I'd like us to do a brass desk lamp for people who write and read at a desk at home. They want something old-fashioned that lights a page properly and stays where they put it. The bulb is a standard E26 opal globe, 80 mm across, 115 mm long, 7 W LED, and it should be on show, with a shade behind it whose edge looks like a flower. Plan on about 1,000 a year, for dry rooms in the US and Canada: 120 V, polarised two-slot outlets, and it has to get through UL 153.

Desks are crowded, so keep the base within 170 mm across, the shade within 210 mm, and the lamp under 450 mm tall in its normal reading position. It should weigh under 4 kg. It must be able to shine straight down on a spot at least 200 mm from the middle of the base, with 100 mm free under the bulb. If someone pushes it right down over the page, the bulb still mustn't touch the desk.

People will move it several times a day, by hand, without tools, and nothing should need more than about 40 N from a finger or thumb. Once set, it has to hold at least a quarter more than its own weight asks, in any position, and not tip on a 10 degree slope. Switching it on shouldn't spoil the aim. I don't want the lead strapped along the outside, and a tug on it must not reach the connections.

The designer's answer:

**What the page asks of the arm**

The bulb's far end comes 182 mm from the joint that aims the head: a neck, a stock socket and the 115 mm globe. With the head turned down as far as 130 degrees from the arm's line, it points straight down once the arm leans 50 degrees. With the lower joint 92 mm above the desk, 100 mm of free height then needs an arm of (100 + 182 - 92) / cos 50 = 296 mm. In the reading position the arm leans 23.5 degrees and the shade's rim stands 21 mm above the upper joint, so the 450 mm limit allows up to 367 mm. I take 320 mm between pivots.

One straight arm does this with two joints. A second arm section would fold smaller, but it adds a third joint and another bend in the cord, and the reach doesn't need it.

**Holding still without a balance**

The head weighs about 0.29 kg: shade 130 g, bulb 50 g, socket 55 g, holder 30 g, neck and small parts the rest. Its centre is about 91 mm from the upper joint, which therefore carries 0.26 N m at most. With everything stretched out level, further than the stops allow, the lower joint carries 0.29 x 9.81 x 0.411 for the head plus 0.25 for the arm, or 1.4 N m.

A counterweight on an 80 mm tail would need 1.8 kg, and the tail would run into the base when the arm stands up. I choose friction joints.

Each joint is a 5 mm tongue between the cheeks of a fork, with a fibre washer on each side and an M5 screw as pivot and clamp. At 0.8 N m on a greased screw (friction 0.12), the clamp force is 0.8 / 0.00083 = 960 N. About 45 N of that bends the cheeks. The rest holds 915 x 0.2 x 5.35 mm x 2 faces = 2.0 N m. A plain lap joint has one face and would hold 1.0 N m, so the arm would drop.

The lower screw gets a 30 mm cross bar: gripped 25 mm apart, 0.8 N m takes 32 N from finger and thumb. On a 14 mm knob it would take 57 N. The upper joint needs only 0.3 N m, so there the knob is enough, at 21 N.

Two nested disc springs under each screw give 1000 N at 0.26 mm, so a few hundredths of wear don't let a joint go slack. A quarter turn backs the lower screw off 0.2 mm and leaves roughly a quarter of the force, so the arm moves with some drag.

**Forks that can close**

The slot is 0.1 mm wider than tongue and washers, so the cheeks must bend. A window through the fork thins them from 4.45 to 1.75 mm near the root. Left thick over the same length, they would take about 400 N of the clamp force. The same window lets the cord out.

The arm is 10 mm lamp pipe with a 7.2 mm bore, in hard-drawn brass C260. If friction reaches 0.3, the joint slips at about 3 N m. At the thread root (8.8 mm over a 7.2 mm bore, section modulus 37 mm³) that gives 81 MPa, or about 200 MPa with a notch factor of 2.5, against a yield strength near 400 MPa. The last millimetre of each fork is counterbored to hide the thread's end. Screw threads stop at any angle, so the forks are set parallel in a jig and soft-soldered.

**Weight under a thin dome**

Merely to balance on a level desk, with the pad's edge 70 mm from the axis, the lamp must weigh 1.4 / (9.81 x 0.07) = 2.04 kg. The arm and head are 0.45 kg of that. On a 10 degree slope the base needs about 1.85 kg. Concrete in the same space comes to 0.8 kg, so the weight is grey iron, about 2.6 kg.

The visible base is 0.6 mm brass. An M8 tail on the stem pulls collar, shell and iron together. The nut at 4 N m gives about 4 / (0.2 x 0.008) = 2500 N, and the stem's shoulder would start to lift only at 2500 x 2.1 mm = 5.2 N m. The shell is pinched at its top and carries no bending. Its lip hangs 0.8 mm clear of the desk, and the lamp stands on felt.

**Socket and flower**

A stock E26 brass-shell socket brings its own insulation, a 1/8 IPS thread that matches the arm pipe, and a thread for a stock 2 1/4 inch shade holder. It has no switch. A switch in the cord leaves the aimed head alone.

The shade is 0.5 mm steel, painted, with 18 petals. Aluminium would save about 85 g, but at this thickness it is a third as stiff, and the petals stand free. The joint can carry the steel.

**Getting the cord past two hinges**

The two-core cord is 2.7 x 5.4 mm. It enters the lower fork's window, runs up the pipe, leaves by the upper window, hangs in a short loop and enters the hollow neck through a curved slot. Nylon bushings line the pipe's lower end and the neck. A split grip in the pipe's upper end takes a pull on the lead, and a knot in the socket cap backs it up.

From the grip to the neck's bushing the cord wears a shrunk polyolefin sleeve, 0.25 mm thick, which makes it 5.9 mm wide. A 6 mm slot in the neck would leave 0.05 mm a side, so the slot is 6.6 mm.

There is no earth. A two-slot outlet offers none, so protection rests on the socket's liners, the bushings, the cord's sleeve and the polarised, fused plug.

**Making a thousand a year**

- Shell and shade are spun. This asks for one sheet thickness and rounded bends. The shade's narrow throat needs a split mandrel, and its petals are milled, since a press die is hard to justify at this number.
- The weight is sand cast, then faced on the crown and drilled.
- Stem and neck are turned and milled from 13 mm square C360 bar, forks milled from 13 x 15 mm bar, collar turned.
- The screws are turned from free-cutting steel, which runs better in brass threads than brass would.
- The felt is die cut.
- Socket, holder, bulb, cord set, sleeve, bushings, washers, springs, cross bar and standard fasteners are bought.

**Order of assembly**

1. Stack shell, collar and stem on the weight, tighten the nut from below, and glue on the felt.
2. Screw the forks on the arm, align, solder and lacquer.
3. Push in the lower bushing through the fork's window, pass the cord up the arm, and fit the grip. Slide the sleeve down to the grip and shrink it on.
4. Grease the screws' shoulders and the forks' tapped holes. Keep the washers dry. Join the arm to the stem, then the neck to the arm.
5. Fit the neck's bushing and the socket cap, lock the cap with thread locker and its hub screw, lead the cord in, knot and wire it, and close the socket.
6. Add holder, shade, its three screws and the bulb. Test polarity and insulation.

**Check against the brief**

- Base, shade, height: met, at 150, 189 and about 407 mm, against 170, 210 and 450.
- Mass: met, about 3.35 kg against 4 (base 2.8, arm and head 0.45, cord set about 0.1).
- Straight down: met. With the arm at 50 degrees the spot is 245 mm out (200 asked), with 116 mm under the bulb (100 asked).
- Pushed down over the page: met only while the base stays flat. The arm stops at 70 degrees, which leaves 19 mm; at 75 degrees the bulb would touch. At the stop, (2.23 - 1.09) / 0.231 = 5 N more on the head tips the lamp and brings the bulb down. A wider, heavier base would bear more; what push it must bear is to be asked of the buyer. The stem has the same stop behind. An arm lying level there would bring the upper joint down to 92 mm and let the head reach the desk; at 70 degrees the joint stays 201 mm up, beyond the bulb's 182 mm reach. The price is that the arm doesn't fold down flat behind.
- Holding: met by calculation, 2.0 N m below against 1.8 (1.4 and a quarter more) and 0.7 above against 0.33; to be tested, since washer friction under 0.18 would miss below. It depends on greased screws and dry washers. With a dry screw the lower joint holds about 1.2 N m and sinks at full reach; the full margin would then take 46 N at the bar, over the 40 N limit, so the bar must be longer unless a life test shows that the grease lasts.
- Finger force: met, 32 N and 21 N against 40. The user must hold the head while a screw is slack, because nothing balances the arm.
- Tipping: met by calculation. In the worst pose, with the arm at about 60 degrees, the centre of mass is 31 mm inside the pad's edge and 51 mm up, so it tips at about 31 degrees, not 10.
- Bulb, supply and flower edge: met, with the 80 x 115 mm E26 globe, a polarised 125 V plug and 18 petals.
- Light on the page: not shown. The bulb's lumens must be fixed and the light at the desk worked out.
- Switching: met, on the cord.
- Lead: met along the arm; it shows at both joints. The grip's hold against a tug is to be tested.
- UL 153: to be tested. The cord loop is the weak spot, with bends of only 3 to 4 mm radius, and needs a flex test before release. Worn insulation there could make the unearthed brass live, so the cord wears its insulating sleeve there; the flex test is to be run with the sleeve on.
- 1,000 a year: about four a working day, which suits the processes chosen; the hours per lamp are still to be worked out.

design.py (build123d, millimetres) builds the pieces and their assembly, and ends with product, the parts list, where each made piece names the folder of its shop programs. Its other words: bodies: what moves as one, the first standing still; joins: how the copies of a body hold; joints: a tree, each at 0 in the pose drawn; after: joints that move first; holds_by: the pair that keeps a setting, or hand, or load; stops: copies that meet at the end of a range; cables: drawn only; order: each copy with the way it comes from, and how far; show: about six seconds of the product at work; comes_out: pulls right out; yearly: how many are made in a year; spec: the ratings, loads, sizes and flows of such a product.

FILE: design.py
from math import cos, radians, sqrt, tan

from build123d import *


PIVOT_Z, SPAN = 92, 320  # height of the lower pivot; pivot to pivot
LEAN, NOD = 23.5, 95.5  # arm from upright; head from the line of the arm

# Threads: diameter, pitch, core hole
IPS = (10, 0.94, 9.1)  # 1/8 IPS lamp thread is 1/8-27 NPSM: 9.91 to 10.08 over the crests, core 9.09 to 9.25
E26, UNO = (26.4, 3.63), (31.75, 0.91)  # E26 medium screw cap; 1 1/4 inch UNO thread for the shade holder
M2, M3, M5, M8 = (2, 0.4), (3, 0.5), (5, 0.8, 4.2), (8, 1.25, 6.8)
EDGE, ROUND = 0.5, 1  # usual chamfer and radius

# Base. A profile lists radius, height and corner radius; on spun pieces it is the inside of the sheet
CROWN_Z = 60
BASE_T, TAIL_HOLE = 0.6, 8.2
BASE_PROFILE = [(TAIL_HOLE / 2, CROWN_Z, 0), (12, CROWN_Z, 1.5), (17, 50.5, 9), (25, 49, 1.2), (25.5, 46.5, 1.8), (33, 44.5, 9),
                (35.5, 37.5, 1.8), (54, 32.5, 28), (59.5, 17, 1.8), (62, 16.5, 1.2), (63, 15.3, 1.8), (72.5, 14.5, 1.5),
                (72.5, 2, 1.8), (74.5, 0.8, 0)]
COLLAR_D, COLLAR_T, BOSS_D, COLLAR_H = 19, 1.2, 15, 3
PAD_D, PAD_T = 140, 2
WEIGHT_D, WEIGHT_RIM, CROWN_R = 141, 11.5, 9
WEIGHT_FLANK = [(WEIGHT_D / 2, WEIGHT_RIM, 0), (56.5, 13, 3), (52, 30, 26), (33, 35, 3), (30, 42.5, 6), (15, 46.5, 6), (CROWN_R, CROWN_Z, 0)]
RECESS_D, RECESS_Z = 30, 30  # room for the nut and its spanner
TAIL_Z, TAIL_THREAD, LOCK_T = 20, 14, 0.5  # the nut is tightened to 4 N m

# Knuckles; lengths run from the pivot
JOINT_W, FORK_T, FORK_L, FORK_R = 13, 15, 21, 2
FORK_ROOT, PILOT_D, PILOT_L = 6, 10.1, 1  # the end of the pipe's thread seats in a counterbore, so only full wall stands outside
WINDOW_W, WINDOW_H, WINDOW_R = 11.5, 6.5, 2.5  # lets the cheeks spring and the cord out
TONGUE_T, PIVOT_HOLE, WASHER_T, PLAY = 5, 5.1, 0.5, 0.1  # a fibre washer on each side of the tongue
HOLLOW_D, HOLLOW_DEPTH = 8, 0.3  # the tongue bears on its rim only, and stray grease stays within
SLOT = TONGUE_T + 2 * WASHER_T + PLAY
CHEEK_T = (FORK_T - SLOT) / 2
EYE_ROOM, FOOT, FOOT_D, FOOT_R = 13.6, 15, 19, 4
FORWARD, BACKWARD = 70, 70  # at both stops the upper joint is higher than the bulb can reach
DOWNWARD, UPWARD = 130, 50  # the head's stops from the line of the arm; the cord is neither pinched nor taut
SPRINGS, SPRING_D, SPRING_HOLE, SPRING_T = 2, 12, 5.2, 0.6  # nested disc springs, 0.95 high when free; a pair gives 1000 N at 0.26
SHANK_L, SHANK_THREAD, THRUST_D, THRUST_H = 16, 6, 8, 1.5
KEY_D, KEY_H, BAR_Z = 7, 9, 5.5
BAR_D, BAR_L, BAR_ANGLE = 3, 30, 52
KNOB_D, KNOB_H = 14, 6.5

# Stem, arm and neck
TUBE_D = IPS[0]
TUBE_BORE, TUBE_THREAD = 7.2, FORK_ROOT - PILOT_L  # hard-drawn lamp pipe
ARM_START = FORK_L - FORK_ROOT
ARM_L = SPAN - 2 * ARM_START
STEM_SEAT, STEM_L = PIVOT_Z - CROWN_Z - BASE_T - COLLAR_H, PIVOT_Z - TAIL_Z
RING_D, RING_Z, RING_END, SEAT_D, CAP_Z = 12.5, 28.5, 33, 11.5, 35.5
NECK_L, BORE_END, BORE_POINT, RELIEF_D, RELIEF_W = 43, 14, 1.3, 8.8, 1.5
RAMP_D, RAMP_W, RAMP_X, RAMP_Z, RAMP_R = 22, 6.6, -11.5, 16, 4  # a curved slot in the neck's underside leads the sleeved cord into the bore

# Cord: SPT-1, two cores side by side
CORE_D = 2.7
BUSH_BORE, BUSH_L, LINING_L, FLANGE_D, FLANGE_T, BARB = 6, 5, 22, 9, 1, 0.15
PINCH = 0.5  # of the cord's thickness, between the halves of its grip
SLEEVE_T = 0.25  # shrunk polyolefin over the cord's loop at the upper joint

# Stock E26 brass-shell socket; the cap's lengths run from the end of its hub, the others from the upper pivot
HUB_D, HUB_L, HUB_SCREW_Z = 13.5, 7.5, 4
DOME_D, DOME_R, BAND_Z, CAP_D, CAP_L = 35, 7, 15, 36, 23
CATCHES, CATCH_D, CATCH_Z = 20, 1.2, 19
SOCKET_T, LINER_T, BARBS = 0.5, 0.8, 4  # drawn sheet; 1/32 inch fibre
SHELL_Z, SHELL_D, WAIST_Z, WAIST_D = CAP_Z + BAND_Z + SOCKET_T, CAP_D - 2 * SOCKET_T, 63.5, 32.5
HOLDER_Z, BEAD_D, BEAD_W = 77, 35, 1.5  # the holder screws up to the bead
BODY_Z, FACE_Z, MOUTH_Z, MOUTH_BORE = 53, 65, 90, 29
SCREW_SHELL_D, SCREW_SHELL_L, CONTACT_H, TERMINAL_X, TERMINAL_Z = 27.2, 20, 2, 9, 4.5
BODY_D, BODY_L, LEDGE = SHELL_D - 2 * (SOCKET_T + LINER_T), FACE_Z - BODY_Z, 8  # the body's ledge rests on the shell's shoulder
GLOBE_D, BULB_L, BULB_FOOT = 80, 115, 26

# Stock 2 1/4 inch holder, and shade
HOLDER_D, HOLDER_H, HOLDER_R, ROLL_D, ROLL_H = 63.5, 10.5, 3, 65, 1.5
HOLDER_T, HOLDER_THREAD, BOSS_L = 0.6, 5, 2.5
THUMBS, THUMB_Z, THUMB_L, THUMB_ANGLE = 3, 6, 6, -107
SHADE_T, FITTER_D, SHADE_HOLE, BACK_Z, LIP_Z, LIP_W = 0.5, 57, 44, 1.5, 3, 2.5  # 2 1/4 inch shade fitter
SLOPE, FOLD_R, SKIRT_W, SKIRT_H = radians(25), 86, 9.5, 16
LIP_R, SEAT_R = FITTER_D / 2 - SHADE_T, HOLDER_D / 2 - HOLDER_T + EDGE
APEX_Z = HOLDER_H - EDGE + (EDGE + SHADE_T) / cos(SLOPE) - SEAT_R * tan(SLOPE)  # the cone lies on the holder's rim
THROAT, FOLD = ((r, APEX_Z + r * tan(SLOPE), 1.5) for r in (LIP_R - LIP_W, FOLD_R))
SKIRT = (FOLD_R + SKIRT_W, FOLD[1] + SKIRT_H, 0)
SHADE_PROFILE = [(SHADE_HOLE / 2, BACK_Z, 0), (LIP_R, BACK_Z, 1), (LIP_R, LIP_Z, 1), (THROAT[0], LIP_Z + LIP_W, 1.5), THROAT, FOLD, SKIRT]
PETALS, PETAL_R, PETAL_ANGLE = 18, 14, 8
NOTCH_AT, NOTCH_R, NOTCH_TURN = 1.5, 1.1, 85  # the notches end round, just past the fold
THUMB_TIP = LIP_R + LIP_Z + SHADE_T * sqrt(2) - (THUMB_Z - M3[0] / 2) - EDGE  # the points wedge behind the lip and draw the cone in

UP = (Align.CENTER, Align.CENTER, Align.MIN)
CUT = Mode.SUBTRACT
X, Z, FRONT = Vector(1, 0, 0), Vector(0, 0, 1), Vector(0, -1, 0)
ON_SKIRT = Plane((FOLD_R, 0, FOLD[1]), x_dir=-FRONT, z_dir=(SKIRT_H, 0, -SKIRT_W))  # y runs from the fold to the rim
AGED_BRASS, BROWN = "#8c7442 brass", "#2e1d18 plastic"


def rod(d, z0, z1, mode=Mode.ADD):
    """A cylinder on the axis."""
    with Locations((0, 0, z0)):
        Cylinder(d / 2, z1 - z0, align=UP, mode=mode)


def rim(piece, d, *heights):
    """The round edges of one diameter at these heights."""
    return [e for e in piece.edges().filter_by(GeomType.CIRCLE) for z in heights if abs(2 * e.radius - d) + abs(e.arc_center.Z - z) < 0.01]


def across(z):
    """The place of a cross hole, which runs along x."""
    return Pos(0, 0, z) * Plane.YZ.location


def outline(profile):
    return FilletPolyline([p[:2] for p in profile], radius=[p[2] for p in profile[1:-1]])


def spun(profile, thickness, side):
    """Sheet of one thickness over a mandrel."""
    with BuildPart() as p:
        with BuildSketch(Plane.XZ):
            with BuildLine():
                outline(profile)
                offset(amount=thickness, side=side)
            make_face()
        revolve()
    return p.part


def tongue(*stops):
    """The flat eye on its square foot, which stem and neck both carry. At either stop the fork's cheeks lie flat on its shoulders."""
    with BuildPart() as p:
        rod(FOOT_D, 0, FOOT)
        fillet(rim(p, FOOT_D, FOOT), FOOT_R)
        Box(JOINT_W, JOINT_W, FOOT, align=UP, mode=Mode.INTERSECT)
        with BuildSketch(Plane.XZ.offset(TONGUE_T / 2), Plane.XZ.offset(-FORK_T / 2)):
            Circle(EYE_ROOM / 2)
            for angle in stops:
                Rectangle(JOINT_W, FORK_L, angle, (Align.CENTER, Align.MAX))
        extrude(amount=(FORK_T - TONGUE_T) / 2, mode=CUT)
        with Locations(Plane.XZ):
            Cylinder(JOINT_W / 2, TONGUE_T)
            Hole(PIVOT_HOLE / 2)
        with Locations(Plane.XZ, Plane.ZX):
            rod(HOLLOW_D, TONGUE_T / 2 - HOLLOW_DEPTH, TONGUE_T / 2, CUT)
    return p.part


def notch():
    """Half of a notch as drawn on the skirt, from its root to just past the petal's tip."""
    with BuildLine() as line:
        root = JernArc((0, NOTCH_AT), (1, 0), NOTCH_R, NOTCH_TURN)
        flank = JernArc(root @ 1, root % 1, PETAL_R, -NOTCH_TURN)
        PolarLine(flank @ 1, 2, 0)
    return line.wire()


def make_base_shell():
    return spun(BASE_PROFILE, BASE_T, Side.LEFT)


def make_weight():
    with BuildPart() as p:
        with BuildSketch(Plane.XZ):
            with BuildLine():
                flank = outline(WEIGHT_FLANK)
                Polyline(flank @ 1, (0, CROWN_Z), (0, PAD_T), (WEIGHT_D / 2, PAD_T), flank @ 0)
            make_face()
        revolve()
        rod(RECESS_D, PAD_T, RECESS_Z, CUT)
        rod(TAIL_HOLE, RECESS_Z, CROWN_Z, CUT)
    return p.part


def make_felt_pad():
    with BuildPart() as p:
        rod(PAD_D, 0, PAD_T)
        rod(RECESS_D, 0, PAD_T, CUT)
    return p.part


def make_collar():
    with BuildPart() as p:
        rod(COLLAR_D, 0, COLLAR_T)
        rod(BOSS_D, COLLAR_T, COLLAR_H)
        fillet(rim(p, COLLAR_D, COLLAR_T), EDGE)
        fillet(rim(p, BOSS_D, COLLAR_H), ROUND)
        rod(TAIL_HOLE, 0, COLLAR_H, CUT)
    return p.part


def make_stem():
    with BuildPart() as p:
        add(tongue(FORWARD, -BACKWARD))
        rod(TUBE_D, FOOT, STEM_SEAT)
        rod(M8[0], STEM_SEAT, STEM_L)
        chamfer(rim(p, M8[0], STEM_L), 2 * EDGE)
    return p.part


def make_fork():
    with BuildPart() as p:
        with BuildSketch(Plane.XZ):
            Circle(JOINT_W / 2)
            Rectangle(JOINT_W, FORK_L, align=(Align.CENTER, Align.MIN))
        extrude(amount=FORK_T / 2, both=True)
        fillet(p.edges().filter_by(Axis.X).group_by(Axis.Z)[-1], FORK_R)
        with BuildSketch(Plane.YZ), Locations((0, ARM_START - WINDOW_H / 2)):
            RectangleRounded(WINDOW_W, WINDOW_H, WINDOW_R)
        extrude(amount=JOINT_W / 2, both=True, mode=CUT)
        fillet([e for side in p.faces().filter_by(Axis.X) for e in side.inner_wires()[0].edges()], ROUND)  # the cord passes over these edges
        Box(JOINT_W, SLOT, 2 * ARM_START - WINDOW_H, mode=CUT)
        rod(IPS[0], ARM_START - WINDOW_R, FORK_L, CUT)
        rod(PILOT_D, FORK_L - PILOT_L, FORK_L, CUT)
        with Locations(Plane.XZ):
            rod(PIVOT_HOLE, 0, FORK_T, CUT)  # clearance cheek
            rod(M5[0], -FORK_T, 0, CUT)  # tapped cheek
    return p.part


def make_arm():
    with BuildPart() as p:
        rod(TUBE_D, 0, ARM_L)
        chamfer(rim(p, TUBE_D, 0, ARM_L), EDGE)
        rod(TUBE_BORE, 0, ARM_L, CUT)
    return p.part


def make_clamp_screw():
    with BuildPart() as p:
        rod(M5[0], -SHANK_L, 0)
        rod(THRUST_D, 0, THRUST_H)  # a small shoulder turns easily
        rod(KEY_D, THRUST_H, KEY_H)
        chamfer(rim(p, M5[0], -SHANK_L), EDGE)
        fillet(rim(p, KEY_D, KEY_H), ROUND)
        with Locations(across(BAR_Z)):
            Hole(BAR_D / 2)
    return p.part


def make_knob_screw():
    with BuildPart() as p:
        rod(M5[0], -SHANK_L, 0)
        rod(THRUST_D, 0, THRUST_H)
        rod(KNOB_D, THRUST_H, KNOB_H)  # knurled
        chamfer(rim(p, M5[0], -SHANK_L) + rim(p, KNOB_D, THRUST_H, KNOB_H), EDGE)
    return p.part


def make_neck():
    with BuildPart() as p:
        rod(RING_D, RING_Z, RING_END)
        fillet(rim(p, RING_D, RING_Z, RING_END), ROUND)
        rod(TUBE_D, FOOT, RING_Z)
        add(tongue(UPWARD, -DOWNWARD))
        rod(SEAT_D, RING_Z + ROUND, CAP_Z)
        rod(RELIEF_D, CAP_Z, CAP_Z + RELIEF_W)
        rod(IPS[0], CAP_Z + RELIEF_W, NECK_L)
        chamfer(rim(p, IPS[0], NECK_L), EDGE)
        rod(TUBE_BORE, BORE_END, NECK_L, CUT)
        with Locations((0, 0, BORE_END - BORE_POINT)):
            Cone(0, TUBE_BORE / 2, BORE_POINT, align=UP, mode=CUT)
        with Locations((RAMP_X, 0, RAMP_Z)):
            Cylinder(RAMP_D / 2, RAMP_W, rotation=(90, 0, 0), mode=CUT)
        fillet(p.edges(Select.LAST).filter_by(Axis.Y).sort_by(Axis.Z)[0], RAMP_R)
    return p.part


def make_shade():
    with BuildPart() as p:
        add(spun(SHADE_PROFILE, SHADE_T, Side.RIGHT))
        with BuildSketch(*[place * ON_SKIRT.location for place in PolarLocations(0, PETALS)]):
            with BuildLine():
                edge = notch()
                add(edge)
                Polyline(edge @ 1, edge @ 1 + (0, PETAL_R), (0, 2 * PETAL_R), edge @ 0)
            make_face()
            mirror(about=Plane.YZ)
        extrude(amount=4, both=True, mode=CUT)  # square to the sheet, so that the edge is blunt
    return p.part



def make_cross_bar():
    with BuildPart() as p:
        rod(BAR_D, -BAR_L / 2, BAR_L / 2)
        chamfer(p.edges().filter_by(GeomType.CIRCLE), EDGE)
        with PolarLocations(BAR_D / 2, 3):
            Box(0.2, 0.3, BAR_L / 3)  # the ridges beside the grooves bite into the hole
    return p.part


def make_bushing(length):
    with BuildPart() as p:
        rod(TUBE_BORE, 0, length)
        rod(FLANGE_D, -FLANGE_T, 0)
        with Locations((0, 0, length / 4), (0, 0, length - 1.5)):
            Cone(TUBE_BORE / 2 + BARB, TUBE_BORE / 2, 1, align=UP)
        rod(BUSH_BORE, -FLANGE_T, length, CUT)
        fillet(rim(p, BUSH_BORE, -FLANGE_T, length) + rim(p, FLANGE_D, -FLANGE_T), EDGE)
    return p.part


def make_cord_grip():  # the pipe squeezes its two halves onto the cord, and a pull on the lead seats its flange
    with BuildPart() as p:
        add(make_bushing(BUSH_L))
        with BuildSketch():
            Circle(TUBE_BORE / 2)
            SlotOverall(2 * CORE_D, CORE_D - PINCH, 90, mode=CUT)
        extrude(amount=BUSH_L)
    return p.part


def make_nut():
    with BuildPart() as p:
        with BuildSketch():
            RegularPolygon(13 / 2, 6, major_radius=False)
            Circle(M8[0] / 2, mode=CUT)
        extrude(amount=6.8)
    return p.part


def make_washer(d, bore, thickness):  # wave washers and disc springs are drawn pressed flat
    with BuildPart() as p:
        rod(d, 0, thickness)
        rod(bore, 0, thickness, CUT)
    return p.part


def make_pan_screw(d, length, head_d, head_h):
    with BuildPart() as p:
        rod(d, -length, 0)
        rod(head_d, 0, head_h)
        fillet(rim(p, head_d, head_h), head_h / 2)
        with Locations((0, 0, head_h)):
            Box(d, d / 4, head_h, mode=CUT)
            Box(d / 4, d, head_h, mode=CUT)
    return p.part


def make_thumb_screw():
    with BuildPart() as p:
        rod(M3[0], -THUMB_L, 0)
        rod(6, 0, 2.5)
        chamfer(rim(p, M3[0], -THUMB_L) + rim(p, 6, 2.5), EDGE)
    return p.part


def make_socket_cap():
    with BuildPart() as p:
        rod(HUB_D, 0, HUB_L)
        rod(DOME_D, HUB_L, BAND_Z)
        rod(CAP_D, BAND_Z, CAP_L)
        fillet(rim(p, DOME_D, HUB_L), DOME_R)
        fillet(rim(p, HUB_D, 0, HUB_L), ROUND)
        add(dome(SOCKET_T), mode=CUT)
        rod(SHELL_D, BAND_Z + SOCKET_T, CAP_L, CUT)
        rod(IPS[0], 0, BAND_Z, CUT)
        with Locations(across(HUB_SCREW_Z)):
            rod(M2[0], -HUB_D, 0, CUT)
        with PolarLocations(CAP_D / 2, CATCHES), Locations(across(CATCH_Z)):
            Hole(CATCH_D / 2, 2 * SOCKET_T)
    return p.part


def dome(wall):
    """The room in the socket's cap, within this wall."""
    with BuildPart() as p:
        rod(DOME_D - 2 * wall, HUB_L + wall, BODY_Z - CAP_Z)
        fillet(rim(p, DOME_D - 2 * wall, HUB_L + wall), DOME_R - wall)
    return p.part


def make_cap_liner():
    with BuildPart() as p:
        add(dome(SOCKET_T))
        add(dome(SOCKET_T + 2 * LINER_T), mode=CUT)
        Hole(IPS[0] / 2)
    return p.part


def fingers(z, mode=Mode.ADD):
    """Two fingers of the socket's body sit in pockets of its shell, so that a bulb cannot turn it."""
    with PolarLocations(MOUTH_BORE / 2, 2, 90), Locations((0, 0, z)):
        Box(2, 4, 4, align=UP, mode=mode)


def make_socket_shell():
    with BuildPart() as p:
        rod(SHELL_D, SHELL_Z, WAIST_Z)
        rod(WAIST_D, WAIST_Z, HOLDER_Z)
        rod(BEAD_D, HOLDER_Z - BEAD_W, HOLDER_Z)
        rod(UNO[0], HOLDER_Z, MOUTH_Z)
        fillet(rim(p, SHELL_D, WAIST_Z) + rim(p, BEAD_D, HOLDER_Z - BEAD_W), ROUND)
        with PolarLocations(SHELL_D / 2, BARBS), Locations(across(CAP_Z + CATCH_Z)):
            rod(CATCH_D, -SOCKET_T, 0.3)  # barbs that snap into the cap's holes
        rod(SHELL_D - 2 * SOCKET_T, SHELL_Z, BODY_Z + LEDGE + LINER_T, CUT)
        rod(MOUTH_BORE, SHELL_Z, MOUTH_Z, CUT)
        fingers(BODY_Z + LEDGE, CUT)
    return p.part


def make_shell_liner():
    with BuildPart() as p:
        rod(BODY_D + 2 * LINER_T, 0, LEDGE + LINER_T)
        rod(MOUTH_BORE, 0, MOUTH_Z - BODY_Z + 2)
        rod(BODY_D, 0, LEDGE, CUT)
        Hole(MOUTH_BORE / 2 - LINER_T)
        fingers(LEDGE, CUT)
    return p.part


def make_socket_body():
    with BuildPart() as p:
        rod(BODY_D, 0, LEDGE)
        fingers(LEDGE)
        rod(SCREW_SHELL_D, LEDGE, BODY_L + SCREW_SHELL_L)  # screw shell
        rod(E26[0], BODY_L, BODY_L + SCREW_SHELL_L, CUT)
        rod(7, BODY_L, BODY_L + CONTACT_H)  # sprung centre contact
        with PolarLocations(TERMINAL_X, 2), Locations(across(TERMINAL_Z)):
            with Locations((0, -2)):
                Box(10, 10, 8, align=UP, mode=CUT)
            rod(5, 0, 3)  # terminal screws, in recesses
    return p.part


def make_shade_holder():
    with BuildPart() as p:
        rod(HOLDER_D, 0, HOLDER_H - ROLL_H)
        fillet(rim(p, HOLDER_D, 0), HOLDER_R)
        offset(amount=-HOLDER_T, openings=p.faces().sort_by(Axis.Z)[-1])
        rod(ROLL_D, HOLDER_H - ROLL_H, HOLDER_H)  # rolled rim
        rod(HOLDER_D - 2 * HOLDER_T, HOLDER_H - ROLL_H, HOLDER_H, CUT)
        fillet(rim(p, ROLL_D, HOLDER_H - ROLL_H, HOLDER_H) + rim(p, HOLDER_D - 2 * HOLDER_T, HOLDER_H), EDGE)
        rod(UNO[0] + 2 * HOLDER_T, 0, HOLDER_THREAD)
        Hole(UNO[0] / 2)
        with PolarLocations(HOLDER_D / 2, THUMBS), Locations(across(THUMB_Z)):
            rod(M3[0] + 2 * HOLDER_T, -BOSS_L, -HOLDER_T / 2)  # drawn collars for the screws
            Hole(M3[0] / 2, BOSS_L)
    return p.part


def make_bulb():
    with BuildPart() as p:
        with Locations((0, 0, BULB_L - GLOBE_D / 2)):
            Sphere(GLOBE_D / 2)
        rod(30, BULB_FOOT, BULB_L - GLOBE_D / 2)
        fillet(p.edges().filter_by(Plane.XY).sort_by(Axis.Z)[1], 8)
        rod(E26[0], 0, BULB_FOOT)
        chamfer(rim(p, E26[0], 0), 6)
    return p.part


def make_cord_switch():
    with BuildPart() as p:
        Box(60, 26, 18, align=UP)
        fillet(p.edges(), 5)
        with Locations((0, 0, 11)):
            Box(22, 12.4, 7, align=UP, mode=CUT)
    return p.part


def make_rocker():
    with BuildPart() as p:
        with BuildSketch(Plane.XZ):
            Polygon((0, -5), (10, -1), (10, 5), (0, 4), (-10, 5), (-10, -1), align=None)
        extrude(amount=6, both=True)
    return p.part


def make_plug():  # NEMA 1-15
    with BuildPart() as p:
        Box(26, 16, 22, align=UP)
        fillet(p.edges().filter_by(Axis.Z), 5)
        with Locations((0, 0, -16)):
            Cone(4, 7, 16, align=UP)
        for x, width in ((6.35, 6.35), (-6.35, 7.9)):  # live blade, and the wider neutral one
            with Locations((x, 0, 22)):
                Box(1.5, width, 16, align=UP)
    return p.part


# Frames: z runs along the arm, and along the head toward the bulb
LOW = Pos(0, 0, PIVOT_Z) * Rot(0, -LEAN, 0)
TOP = LOW * Pos(0, 0, SPAN)
HEAD = TOP * Rot(0, -NOD, 0)
CAP = HEAD * Pos(0, 0, CAP_Z)
HOLDER = HEAD * Pos(0, 0, HOLDER_Z)

THUMB_PLACES = [HOLDER * place * across(THUMB_Z) for place in PolarLocations(THUMB_TIP + THUMB_L, THUMBS, THUMB_ANGLE)]
FLIP, CHEEK = Rot(0, 180, 0), Pos(0, -FORK_T / 2, 0) * Rot(90, 0, 0)
ON_SPRINGS = CHEEK * Pos(0, 0, SPRINGS * SPRING_T)
CLAMP = LOW * ON_SPRINGS * Rot(0, 0, -BAR_ANGLE)
SWITCH = Pos(240, 15, 0) * Rot(0, 0, -90)
ROCKER = SWITCH * Pos(0, 0, 16)
PLUG = SWITCH * Pos(85, 0, 0) * across(8)

if __name__ == "__main__":
    fork, thumb = make_fork(), make_thumb_screw()
    washer, spring = make_washer(JOINT_W, SPRING_HOLE, WASHER_T), make_washer(SPRING_D, SPRING_HOLE, SPRING_T)
    assembly = Compound(children=[
        Location() * make_weight(),  # Weight-1
        Location() * make_base_shell(),  # Base shell-1
        Location() * make_felt_pad(),  # Felt pad-1
        Pos(0, 0, CROWN_Z + BASE_T) * make_collar(),  # Collar-1
        Pos(0, 0, PIVOT_Z) * FLIP * make_stem(),  # Stem-1
        Pos(0, 0, RECESS_Z) * FLIP * make_washer(16, 8.4, LOCK_T),  # Lock washer-1
        Pos(0, 0, RECESS_Z - LOCK_T) * FLIP * make_nut(),  # Nut-1
        *[end * fork for end in (LOW, TOP * FLIP)],  # Fork
        LOW * Pos(0, 0, ARM_START) * make_arm(),  # Arm-1
        LOW * Pos(0, 0, ARM_START) * make_bushing(BUSH_L),  # Arm bushing-1
        TOP * FLIP * Pos(0, 0, ARM_START) * make_cord_grip(),  # Cord grip-1
        *[end * Rot(side, 0, 0) * Pos(0, 0, TONGUE_T / 2) * washer for end in (LOW, TOP) for side in (90, -90)],  # Friction washer
        *[end * CHEEK * Pos(0, 0, k * SPRING_T) * spring for end in (LOW, TOP) for k in range(SPRINGS)],  # Disc spring
        CLAMP * make_clamp_screw(),  # Clamp screw-1
        CLAMP * across(BAR_Z) * make_cross_bar(),  # Cross bar-1
        TOP * ON_SPRINGS * make_knob_screw(),  # Knob screw-1
        HEAD * make_neck(),  # Neck-1
        HEAD * Pos(0, 0, NECK_L) * FLIP * make_bushing(LINING_L),  # Neck bushing-1
        CAP * make_socket_cap(),  # Socket cap-1
        CAP * Pos(-IPS[0] / 2 - 3, 0, HUB_SCREW_Z) * Rot(0, -90, 0) * make_pan_screw(M2[0], 3, 4, 1.6),  # Hub screw-1
        CAP * make_cap_liner(),  # Cap liner-1
        HEAD * Pos(0, 0, BODY_Z) * make_socket_body(),  # Socket body-1
        HEAD * Pos(0, 0, BODY_Z) * make_shell_liner(),  # Shell liner-1
        HEAD * make_socket_shell(),  # Socket shell-1
        HOLDER * Rot(0, 0, THUMB_ANGLE) * make_shade_holder(),  # Shade holder-1
        HOLDER * Rot(0, 0, PETAL_ANGLE) * make_shade(),  # Shade-1
        *[place * thumb for place in THUMB_PLACES],  # Thumb screw
        HEAD * Pos(0, 0, FACE_Z + CONTACT_H) * make_bulb(),  # Bulb-1
        SWITCH * make_cord_switch(),  # Cord switch-1
        ROCKER * Rot(0, -10, 0) * make_rocker(),  # Rocker-1
        PLUG * make_plug(),  # Plug-1
    ])


def at(frame, point=(0, 0, 0)):
    return (frame * Pos(point)).position


def way(frame, direction):
    return (at(frame, direction) - at(frame)).normalized()


def via(body, frame, point, direction):
    """A point of a cable."""
    return [body, at(frame, point), way(frame, direction)]


def thread(size, male, start, end, frame=Location()):
    return {"male": male, "d": size[0], "pitch": size[1], "from": at(frame, Z * start), "to": at(frame, Z * end)}


def made(folder, material="brass C360", finish=AGED_BRASS, **more):
    return {"folder": folder, "material": material, "finish": finish, **more}


def bought(name, material, finish, **more):
    return {"bought": name, "material": material, "finish": finish, **more}


def put(direction, travel, *copies):
    """Steps of assembly: these copies go in one after the other, from one side."""
    return [{"put": [copy], "from": direction, "travel": travel} for copy in copies]


def core(side):
    """One core of the flat cord, in two lengths: 1 is live, -1 the ribbed neutral."""
    y, knot = side * CORE_D / 2, HEAD * Pos(0, 0, NECK_L) * Rot(0, 0, 90 - 90 * side)
    lead = [via("base", PLUG, (y, 0, -16), -Z), via("base", SWITCH, (30, y, 9), -X)]
    lamp = [via("base", SWITCH, (-30, y, 9), -X), ["base", (210, 72 + y, 26), (-1, 0.1, 0.6)], ["base", (157, 55 + y, 49), (-1, -0.5, 0.3)],
            ["base", (80, 15 + y, 73), (-1, -0.4, 0.2)], ["base", (45, 4 + y, 77), (-1, -0.2, 0.25)],
            via("arm", LOW, (10, y, 4), (-1, 0, 1.5)), via("arm", LOW, (0, y, ARM_START), Z), via("arm", TOP, (0, y, -ARM_START), Z),  # up the arm
            via("arm", TOP, (-4.3, y, -10.2), -X), via("arm", TOP, (-8.7, y, -16), -Z), via("arm", TOP, (-13.5, y, -22.5), -X),  # the loop
            via("arm", TOP, (-18, y, -17), (0.15, 0, 1)), via("head", HEAD, (-5.5, y, RAMP_Z), X), via("head", HEAD, (0, y, NECK_L - LINING_L), Z),
            via("head", HEAD, (0, y, NECK_L + FLANGE_T), Z), via("head", knot, (4, 5, 4), -FRONT),  # an underwriters' knot in the cap
            via("head", knot, (-3, 6, 5), FRONT), via("head", knot, (3, 2, 7.5), X), via("head", knot, (TERMINAL_X + 2, 0, BODY_Z - NECK_L + 2), Z)]
    sleeve = lamp[7:14]  # this core's half of the sleeve, from the grip to the neck's bushing
    return [*[{"d": CORE_D, "finish": BROWN, "through": points} for points in (lead, lamp)],
            {"d": CORE_D + 2 * SLEEVE_T, "finish": "black plastic", "through": sleeve}]


def through_window(copy, frame):
    """The step that brings a bushing in through the fork's window, and pushes it into the pipe."""
    return {"put": [copy], "path": [way(frame, -Z) * (BUSH_L + 0.1), way(frame, X) * JOINT_W]}


CORD_SWITCH = "in-line rocker cord switch for SPT-1, 250 V 3 A, single pole in the live core, with cord clamps"
SOCKET = "E26 keyless brass-shell lamp holder, 250 V 660 W, with screw terminals, fibre liners, 1/8 IPS cap and UNO thread"

product = {
    "name": "Adjustable brass desk lamp with scalloped shade",
    "yearly": 1000,
    "pieces": {
        "Weight": made("weight", "cast iron", "black paint"),
        "Base shell": made("base_shell", "brass C260"),
        "Felt pad": made("felt_pad", "felt", "dark brown felt"),
        "Collar": made("collar"),
        "Stem": made("stem"),
        "Fork": made("fork", threads=[thread(IPS, False, FORK_L - PILOT_L, ARM_START), thread(M5, False, SLOT / 2, FORK_T / 2, Rot(-90, 0, 0))]),
        "Arm": made("arm", "brass C260", threads=[thread(IPS, True, 0, TUBE_THREAD), thread(IPS, True, ARM_L, ARM_L - TUBE_THREAD)]),
        "Clamp screw": made("clamp_screw", "free-cutting steel 11SMnPb30", threads=[thread(M5, True, -SHANK_L, SHANK_THREAD - SHANK_L)]),
        "Knob screw": made("knob_screw", "free-cutting steel 11SMnPb30", "#62625a steel", threads=[thread(M5, True, -SHANK_L, SHANK_THREAD - SHANK_L)]),
        "Neck": made("neck", threads=[thread(IPS, True, NECK_L, CAP_Z + RELIEF_W)]),
        "Shade": made("shade", "steel DC01", "#6b675c paint", inside="#e8e8de paint"),
        "Lock washer": {"bought": "DIN137 M8"},
        "Nut": {"bought": "ISO4032 M8"},
        "Hub screw": {"bought": "ISO7045 M2x3"},
        "Friction washer": bought("vulcanised fibre washer 13 x 5.2 x 0.5", "fibre", "black plastic"),
        "Disc spring": bought("DIN 2093 disc spring 12 x 5.2 x 0.6, phosphated and oiled", "spring steel", "blackened steel"),
        "Cross bar": bought("ISO 8742 centre-grooved pin 3 x 30, heat-treated, brass-plated", "alloy steel 42CrMo4", AGED_BRASS),
        "Thumb screw": bought("knurled shade holder screw M3x6", "brass", AGED_BRASS, threads=[thread(M3, True, 0, -THUMB_L)]),
        "Shade holder": bought("pressed 2 1/4 inch UNO shade holder", "brass", AGED_BRASS, threads=[
            thread(UNO, False, 0, HOLDER_THREAD), *[thread(M3, False, 0, -BOSS_L, place * across(THUMB_Z)) for place in PolarLocations(HOLDER_D / 2, THUMBS)]]),
        "Arm bushing": bought("barbed nylon cord bushing for 1/8 IPS pipe", "PA6", "black plastic"),
        "Neck bushing": bought(f"barbed nylon sleeve bushing for 1/8 IPS pipe, {LINING_L} long", "PA6", "black plastic"),
        "Cord grip": bought("split nylon strain relief bushing for SPT-1 in 1/8 IPS pipe", "PA6", "black plastic"),
        "Socket cap": bought(SOCKET, "brass", AGED_BRASS, threads=[
            thread(IPS, False, 0, HUB_L), thread(M2, False, -HUB_D / 2, -IPS[0] / 2, across(HUB_SCREW_Z))]),
        "Socket shell": bought(SOCKET, "brass", AGED_BRASS, grams=17, threads=[thread(UNO, True, MOUTH_Z, HOLDER_Z)]),
        "Cap liner": bought(SOCKET, "fibre", "#b08d57 plastic"),
        "Shell liner": bought(SOCKET, "fibre", "#b08d57 plastic"),
        "Socket body": bought(SOCKET, "bakelite", "black plastic", grams=18, threads=[thread(E26, False, BODY_L + CONTACT_H + 6, BODY_L + SCREW_SHELL_L)]),
        "Bulb": bought("G25 opal LED globe bulb, E26, 120 V 7 W", "glass", "opal white", grams=50, threads=[thread(E26, True, 6, 20)]),
        "Cord switch": bought(CORD_SWITCH, "PC V0", BROWN, grams=22),
        "Rocker": bought(CORD_SWITCH, "PC V0", BROWN),
        "Plug": bought("moulded polarised two-pin NEMA 1-15 mains plug, 125 V, with a 3 A fuse, on 2.4 m of SPT-1 lamp cord, 2 x 18 AWG",
                       "PVC", BROWN),
    },
    "bodies": {
        "base": ["Weight-1"],
        "arm": ["Arm-1", "Fork-1", "Fork-2", "Arm bushing-1", "Cord grip-1", *[f"{name}-{k}" for name in ("Friction washer", "Disc spring") for k in (1, 2, 3, 4)]],
        "clamp": ["Clamp screw-1", "Cross bar-1"],
        "knob": ["Knob screw-1"],
        "head": ["Neck-1", "Neck bushing-1", "Socket cap-1", "Hub screw-1", "Cap liner-1", "Socket body-1", "Shell liner-1", "Socket shell-1",
                 "Shade holder-1", "Shade-1", "Thumb screw-1", "Thumb screw-2", "Thumb screw-3", "Bulb-1"],
        "rocker": ["Rocker-1"],
    },
    "joins": [
        ["Felt pad-1", "Weight-1", "glue"],
        ["Fork-1", "Arm-1", "solder"], ["Fork-2", "Arm-1", "solder"],  # screwed home, set parallel in a jig and sweated with soft solder
        ["Socket cap-1", "Neck-1", "glue"],  # seated at 3 N m with thread locker, then locked by the hub screw
        ["Socket shell-1", "Socket cap-1", "snap"],  # pressing the shell's wall frees it for rewiring
        ["Cross bar-1", "Clamp screw-1", "press"],
        ["Arm bushing-1", "Arm-1", "press"], ["Cord grip-1", "Arm-1", "press"], ["Neck bushing-1", "Neck-1", "press"],
    ],
    "joints": [  # each screw springs its fork shut through the disc springs, so that both washers grip the tongue; the forks are drawn rigid
        {"name": "lean", "type": "hinge", "on": "base", "moves": "arm", "at": at(LOW), "axis": FRONT, "after": {"clamp": 90},
         "range": [-BACKWARD - LEAN, FORWARD - LEAN], "holds_by": ["Friction washer-1", "Stem-1"]},
        {"name": "tilt", "type": "hinge", "on": "arm", "moves": "head", "at": at(TOP), "axis": FRONT, "after": {"knob": 90},
         "range": [-UPWARD - NOD, DOWNWARD - NOD], "holds_by": ["Friction washer-3", "Neck-1"]},
        *[{"name": screw, "type": "screw", "on": "arm", "moves": screw, "at": at(pivot), "axis": FRONT, "pitch": M5[1],
           "range": [0, 360 * CHEEK_T / M5[1]], "comes_out": True} for screw, pivot in (("clamp", LOW), ("knob", TOP))],
        {"name": "switch", "type": "hinge", "on": "base", "moves": "rocker", "at": at(ROCKER), "axis": X, "range": [0, 20],
         "holds_by": ["Rocker-1", "Cord switch-1"]},
    ],
    "stops": [
        *[{"joint": "lean", "at": angle - LEAN, "between": ["Fork-1", "Stem-1"]} for angle in (-BACKWARD, FORWARD)],
        *[{"joint": "tilt", "at": angle - NOD, "between": ["Neck-1", "Fork-2"]} for angle in (-UPWARD, DOWNWARD)],
    ],
    "cables": core(1) + core(-1),
    "order": [
        {"put": ["Weight-1"]},
        *put(Z, 70, "Base shell-1", "Collar-1", "Stem-1"),
        *put(-Z, 40, "Lock washer-1", "Nut-1", "Felt pad-1"),
        {"put": ["Cord switch-1", "Rocker-1", "Plug-1"], "from": Z, "travel": 30},
        {"group": "arm", "steps": [
            {"put": ["Arm-1"]}, *put(way(LOW, -Z), 15, "Fork-1"), *put(way(LOW, Z), 15, "Fork-2"),  # soldered, then lacquered
            through_window("Arm bushing-1", LOW), through_window("Cord grip-1", TOP * FLIP)]},  # the cord goes straight through before its grip; then its sleeve is shrunk on
        *put(way(LOW, Z), 25, "@arm"),
        *put(way(LOW, X), 25, "Friction washer-1", "Friction washer-2"),  # dry; square to the arm they pass over the stem's rear stop
        {"group": "clamp", "steps": [{"put": ["Clamp screw-1"]}, *put(way(CLAMP, X), 25, "Cross bar-1")]},
        *put(FRONT, 20, "Disc spring-1", "Disc spring-2", "@clamp"),  # shoulder and tapped hole are greased first, as for the knob
        *put(way(HEAD, Z), 25, "Neck-1"),
        *put(way(HEAD, -Z), 25, "Friction washer-3", "Friction washer-4"),
        *put(FRONT, 20, "Disc spring-3", "Disc spring-4", "Knob screw-1"),
        *put(way(HEAD, Z), 30, "Neck bushing-1", "Socket cap-1"),
        *put(way(HEAD, -X), 6, "Hub screw-1"),  # the cord is now pushed along the neck's slot into the cap, knotted and wired
        *put(way(HEAD, Z), 45, "Cap liner-1", "Socket body-1", "Shell liner-1", "Socket shell-1", "Shade holder-1", "Shade-1"),
        *[{"put": [f"Thumb screw-{k}"], "from": way(place, Z), "travel": 10} for k, place in enumerate(THUMB_PLACES, 1)],
        *put(way(HEAD, Z), 70, "Bulb-1"),
    ],
    "show": [
        {"move": {"switch": 20}, "seconds": 0.3}, {"light": True, "seconds": 0.6},
        {"move": {"clamp": 90, "knob": 90}, "seconds": 0.6},
        {"move": {"tilt": -40}, "seconds": 0.8},
        {"move": {"lean": 26, "tilt": 34}, "seconds": 1.3},
        {"move": {"lean": -60}, "seconds": 1.4},
        {"move": {"lean": 0, "tilt": 0}, "seconds": 0.9},
        {"move": {"clamp": 0, "knob": 0}, "seconds": 0.6},
    ],
    "spec": {"volts": 120, "watts": 7, "size": [None, None, 400],
             "loads": [{"joint": "lean", "newton_metres": 1.9}, {"joint": "tilt", "newton_metres": 0.4}, {"joint": "clamp", "newton_metres": 0.8}]},
}
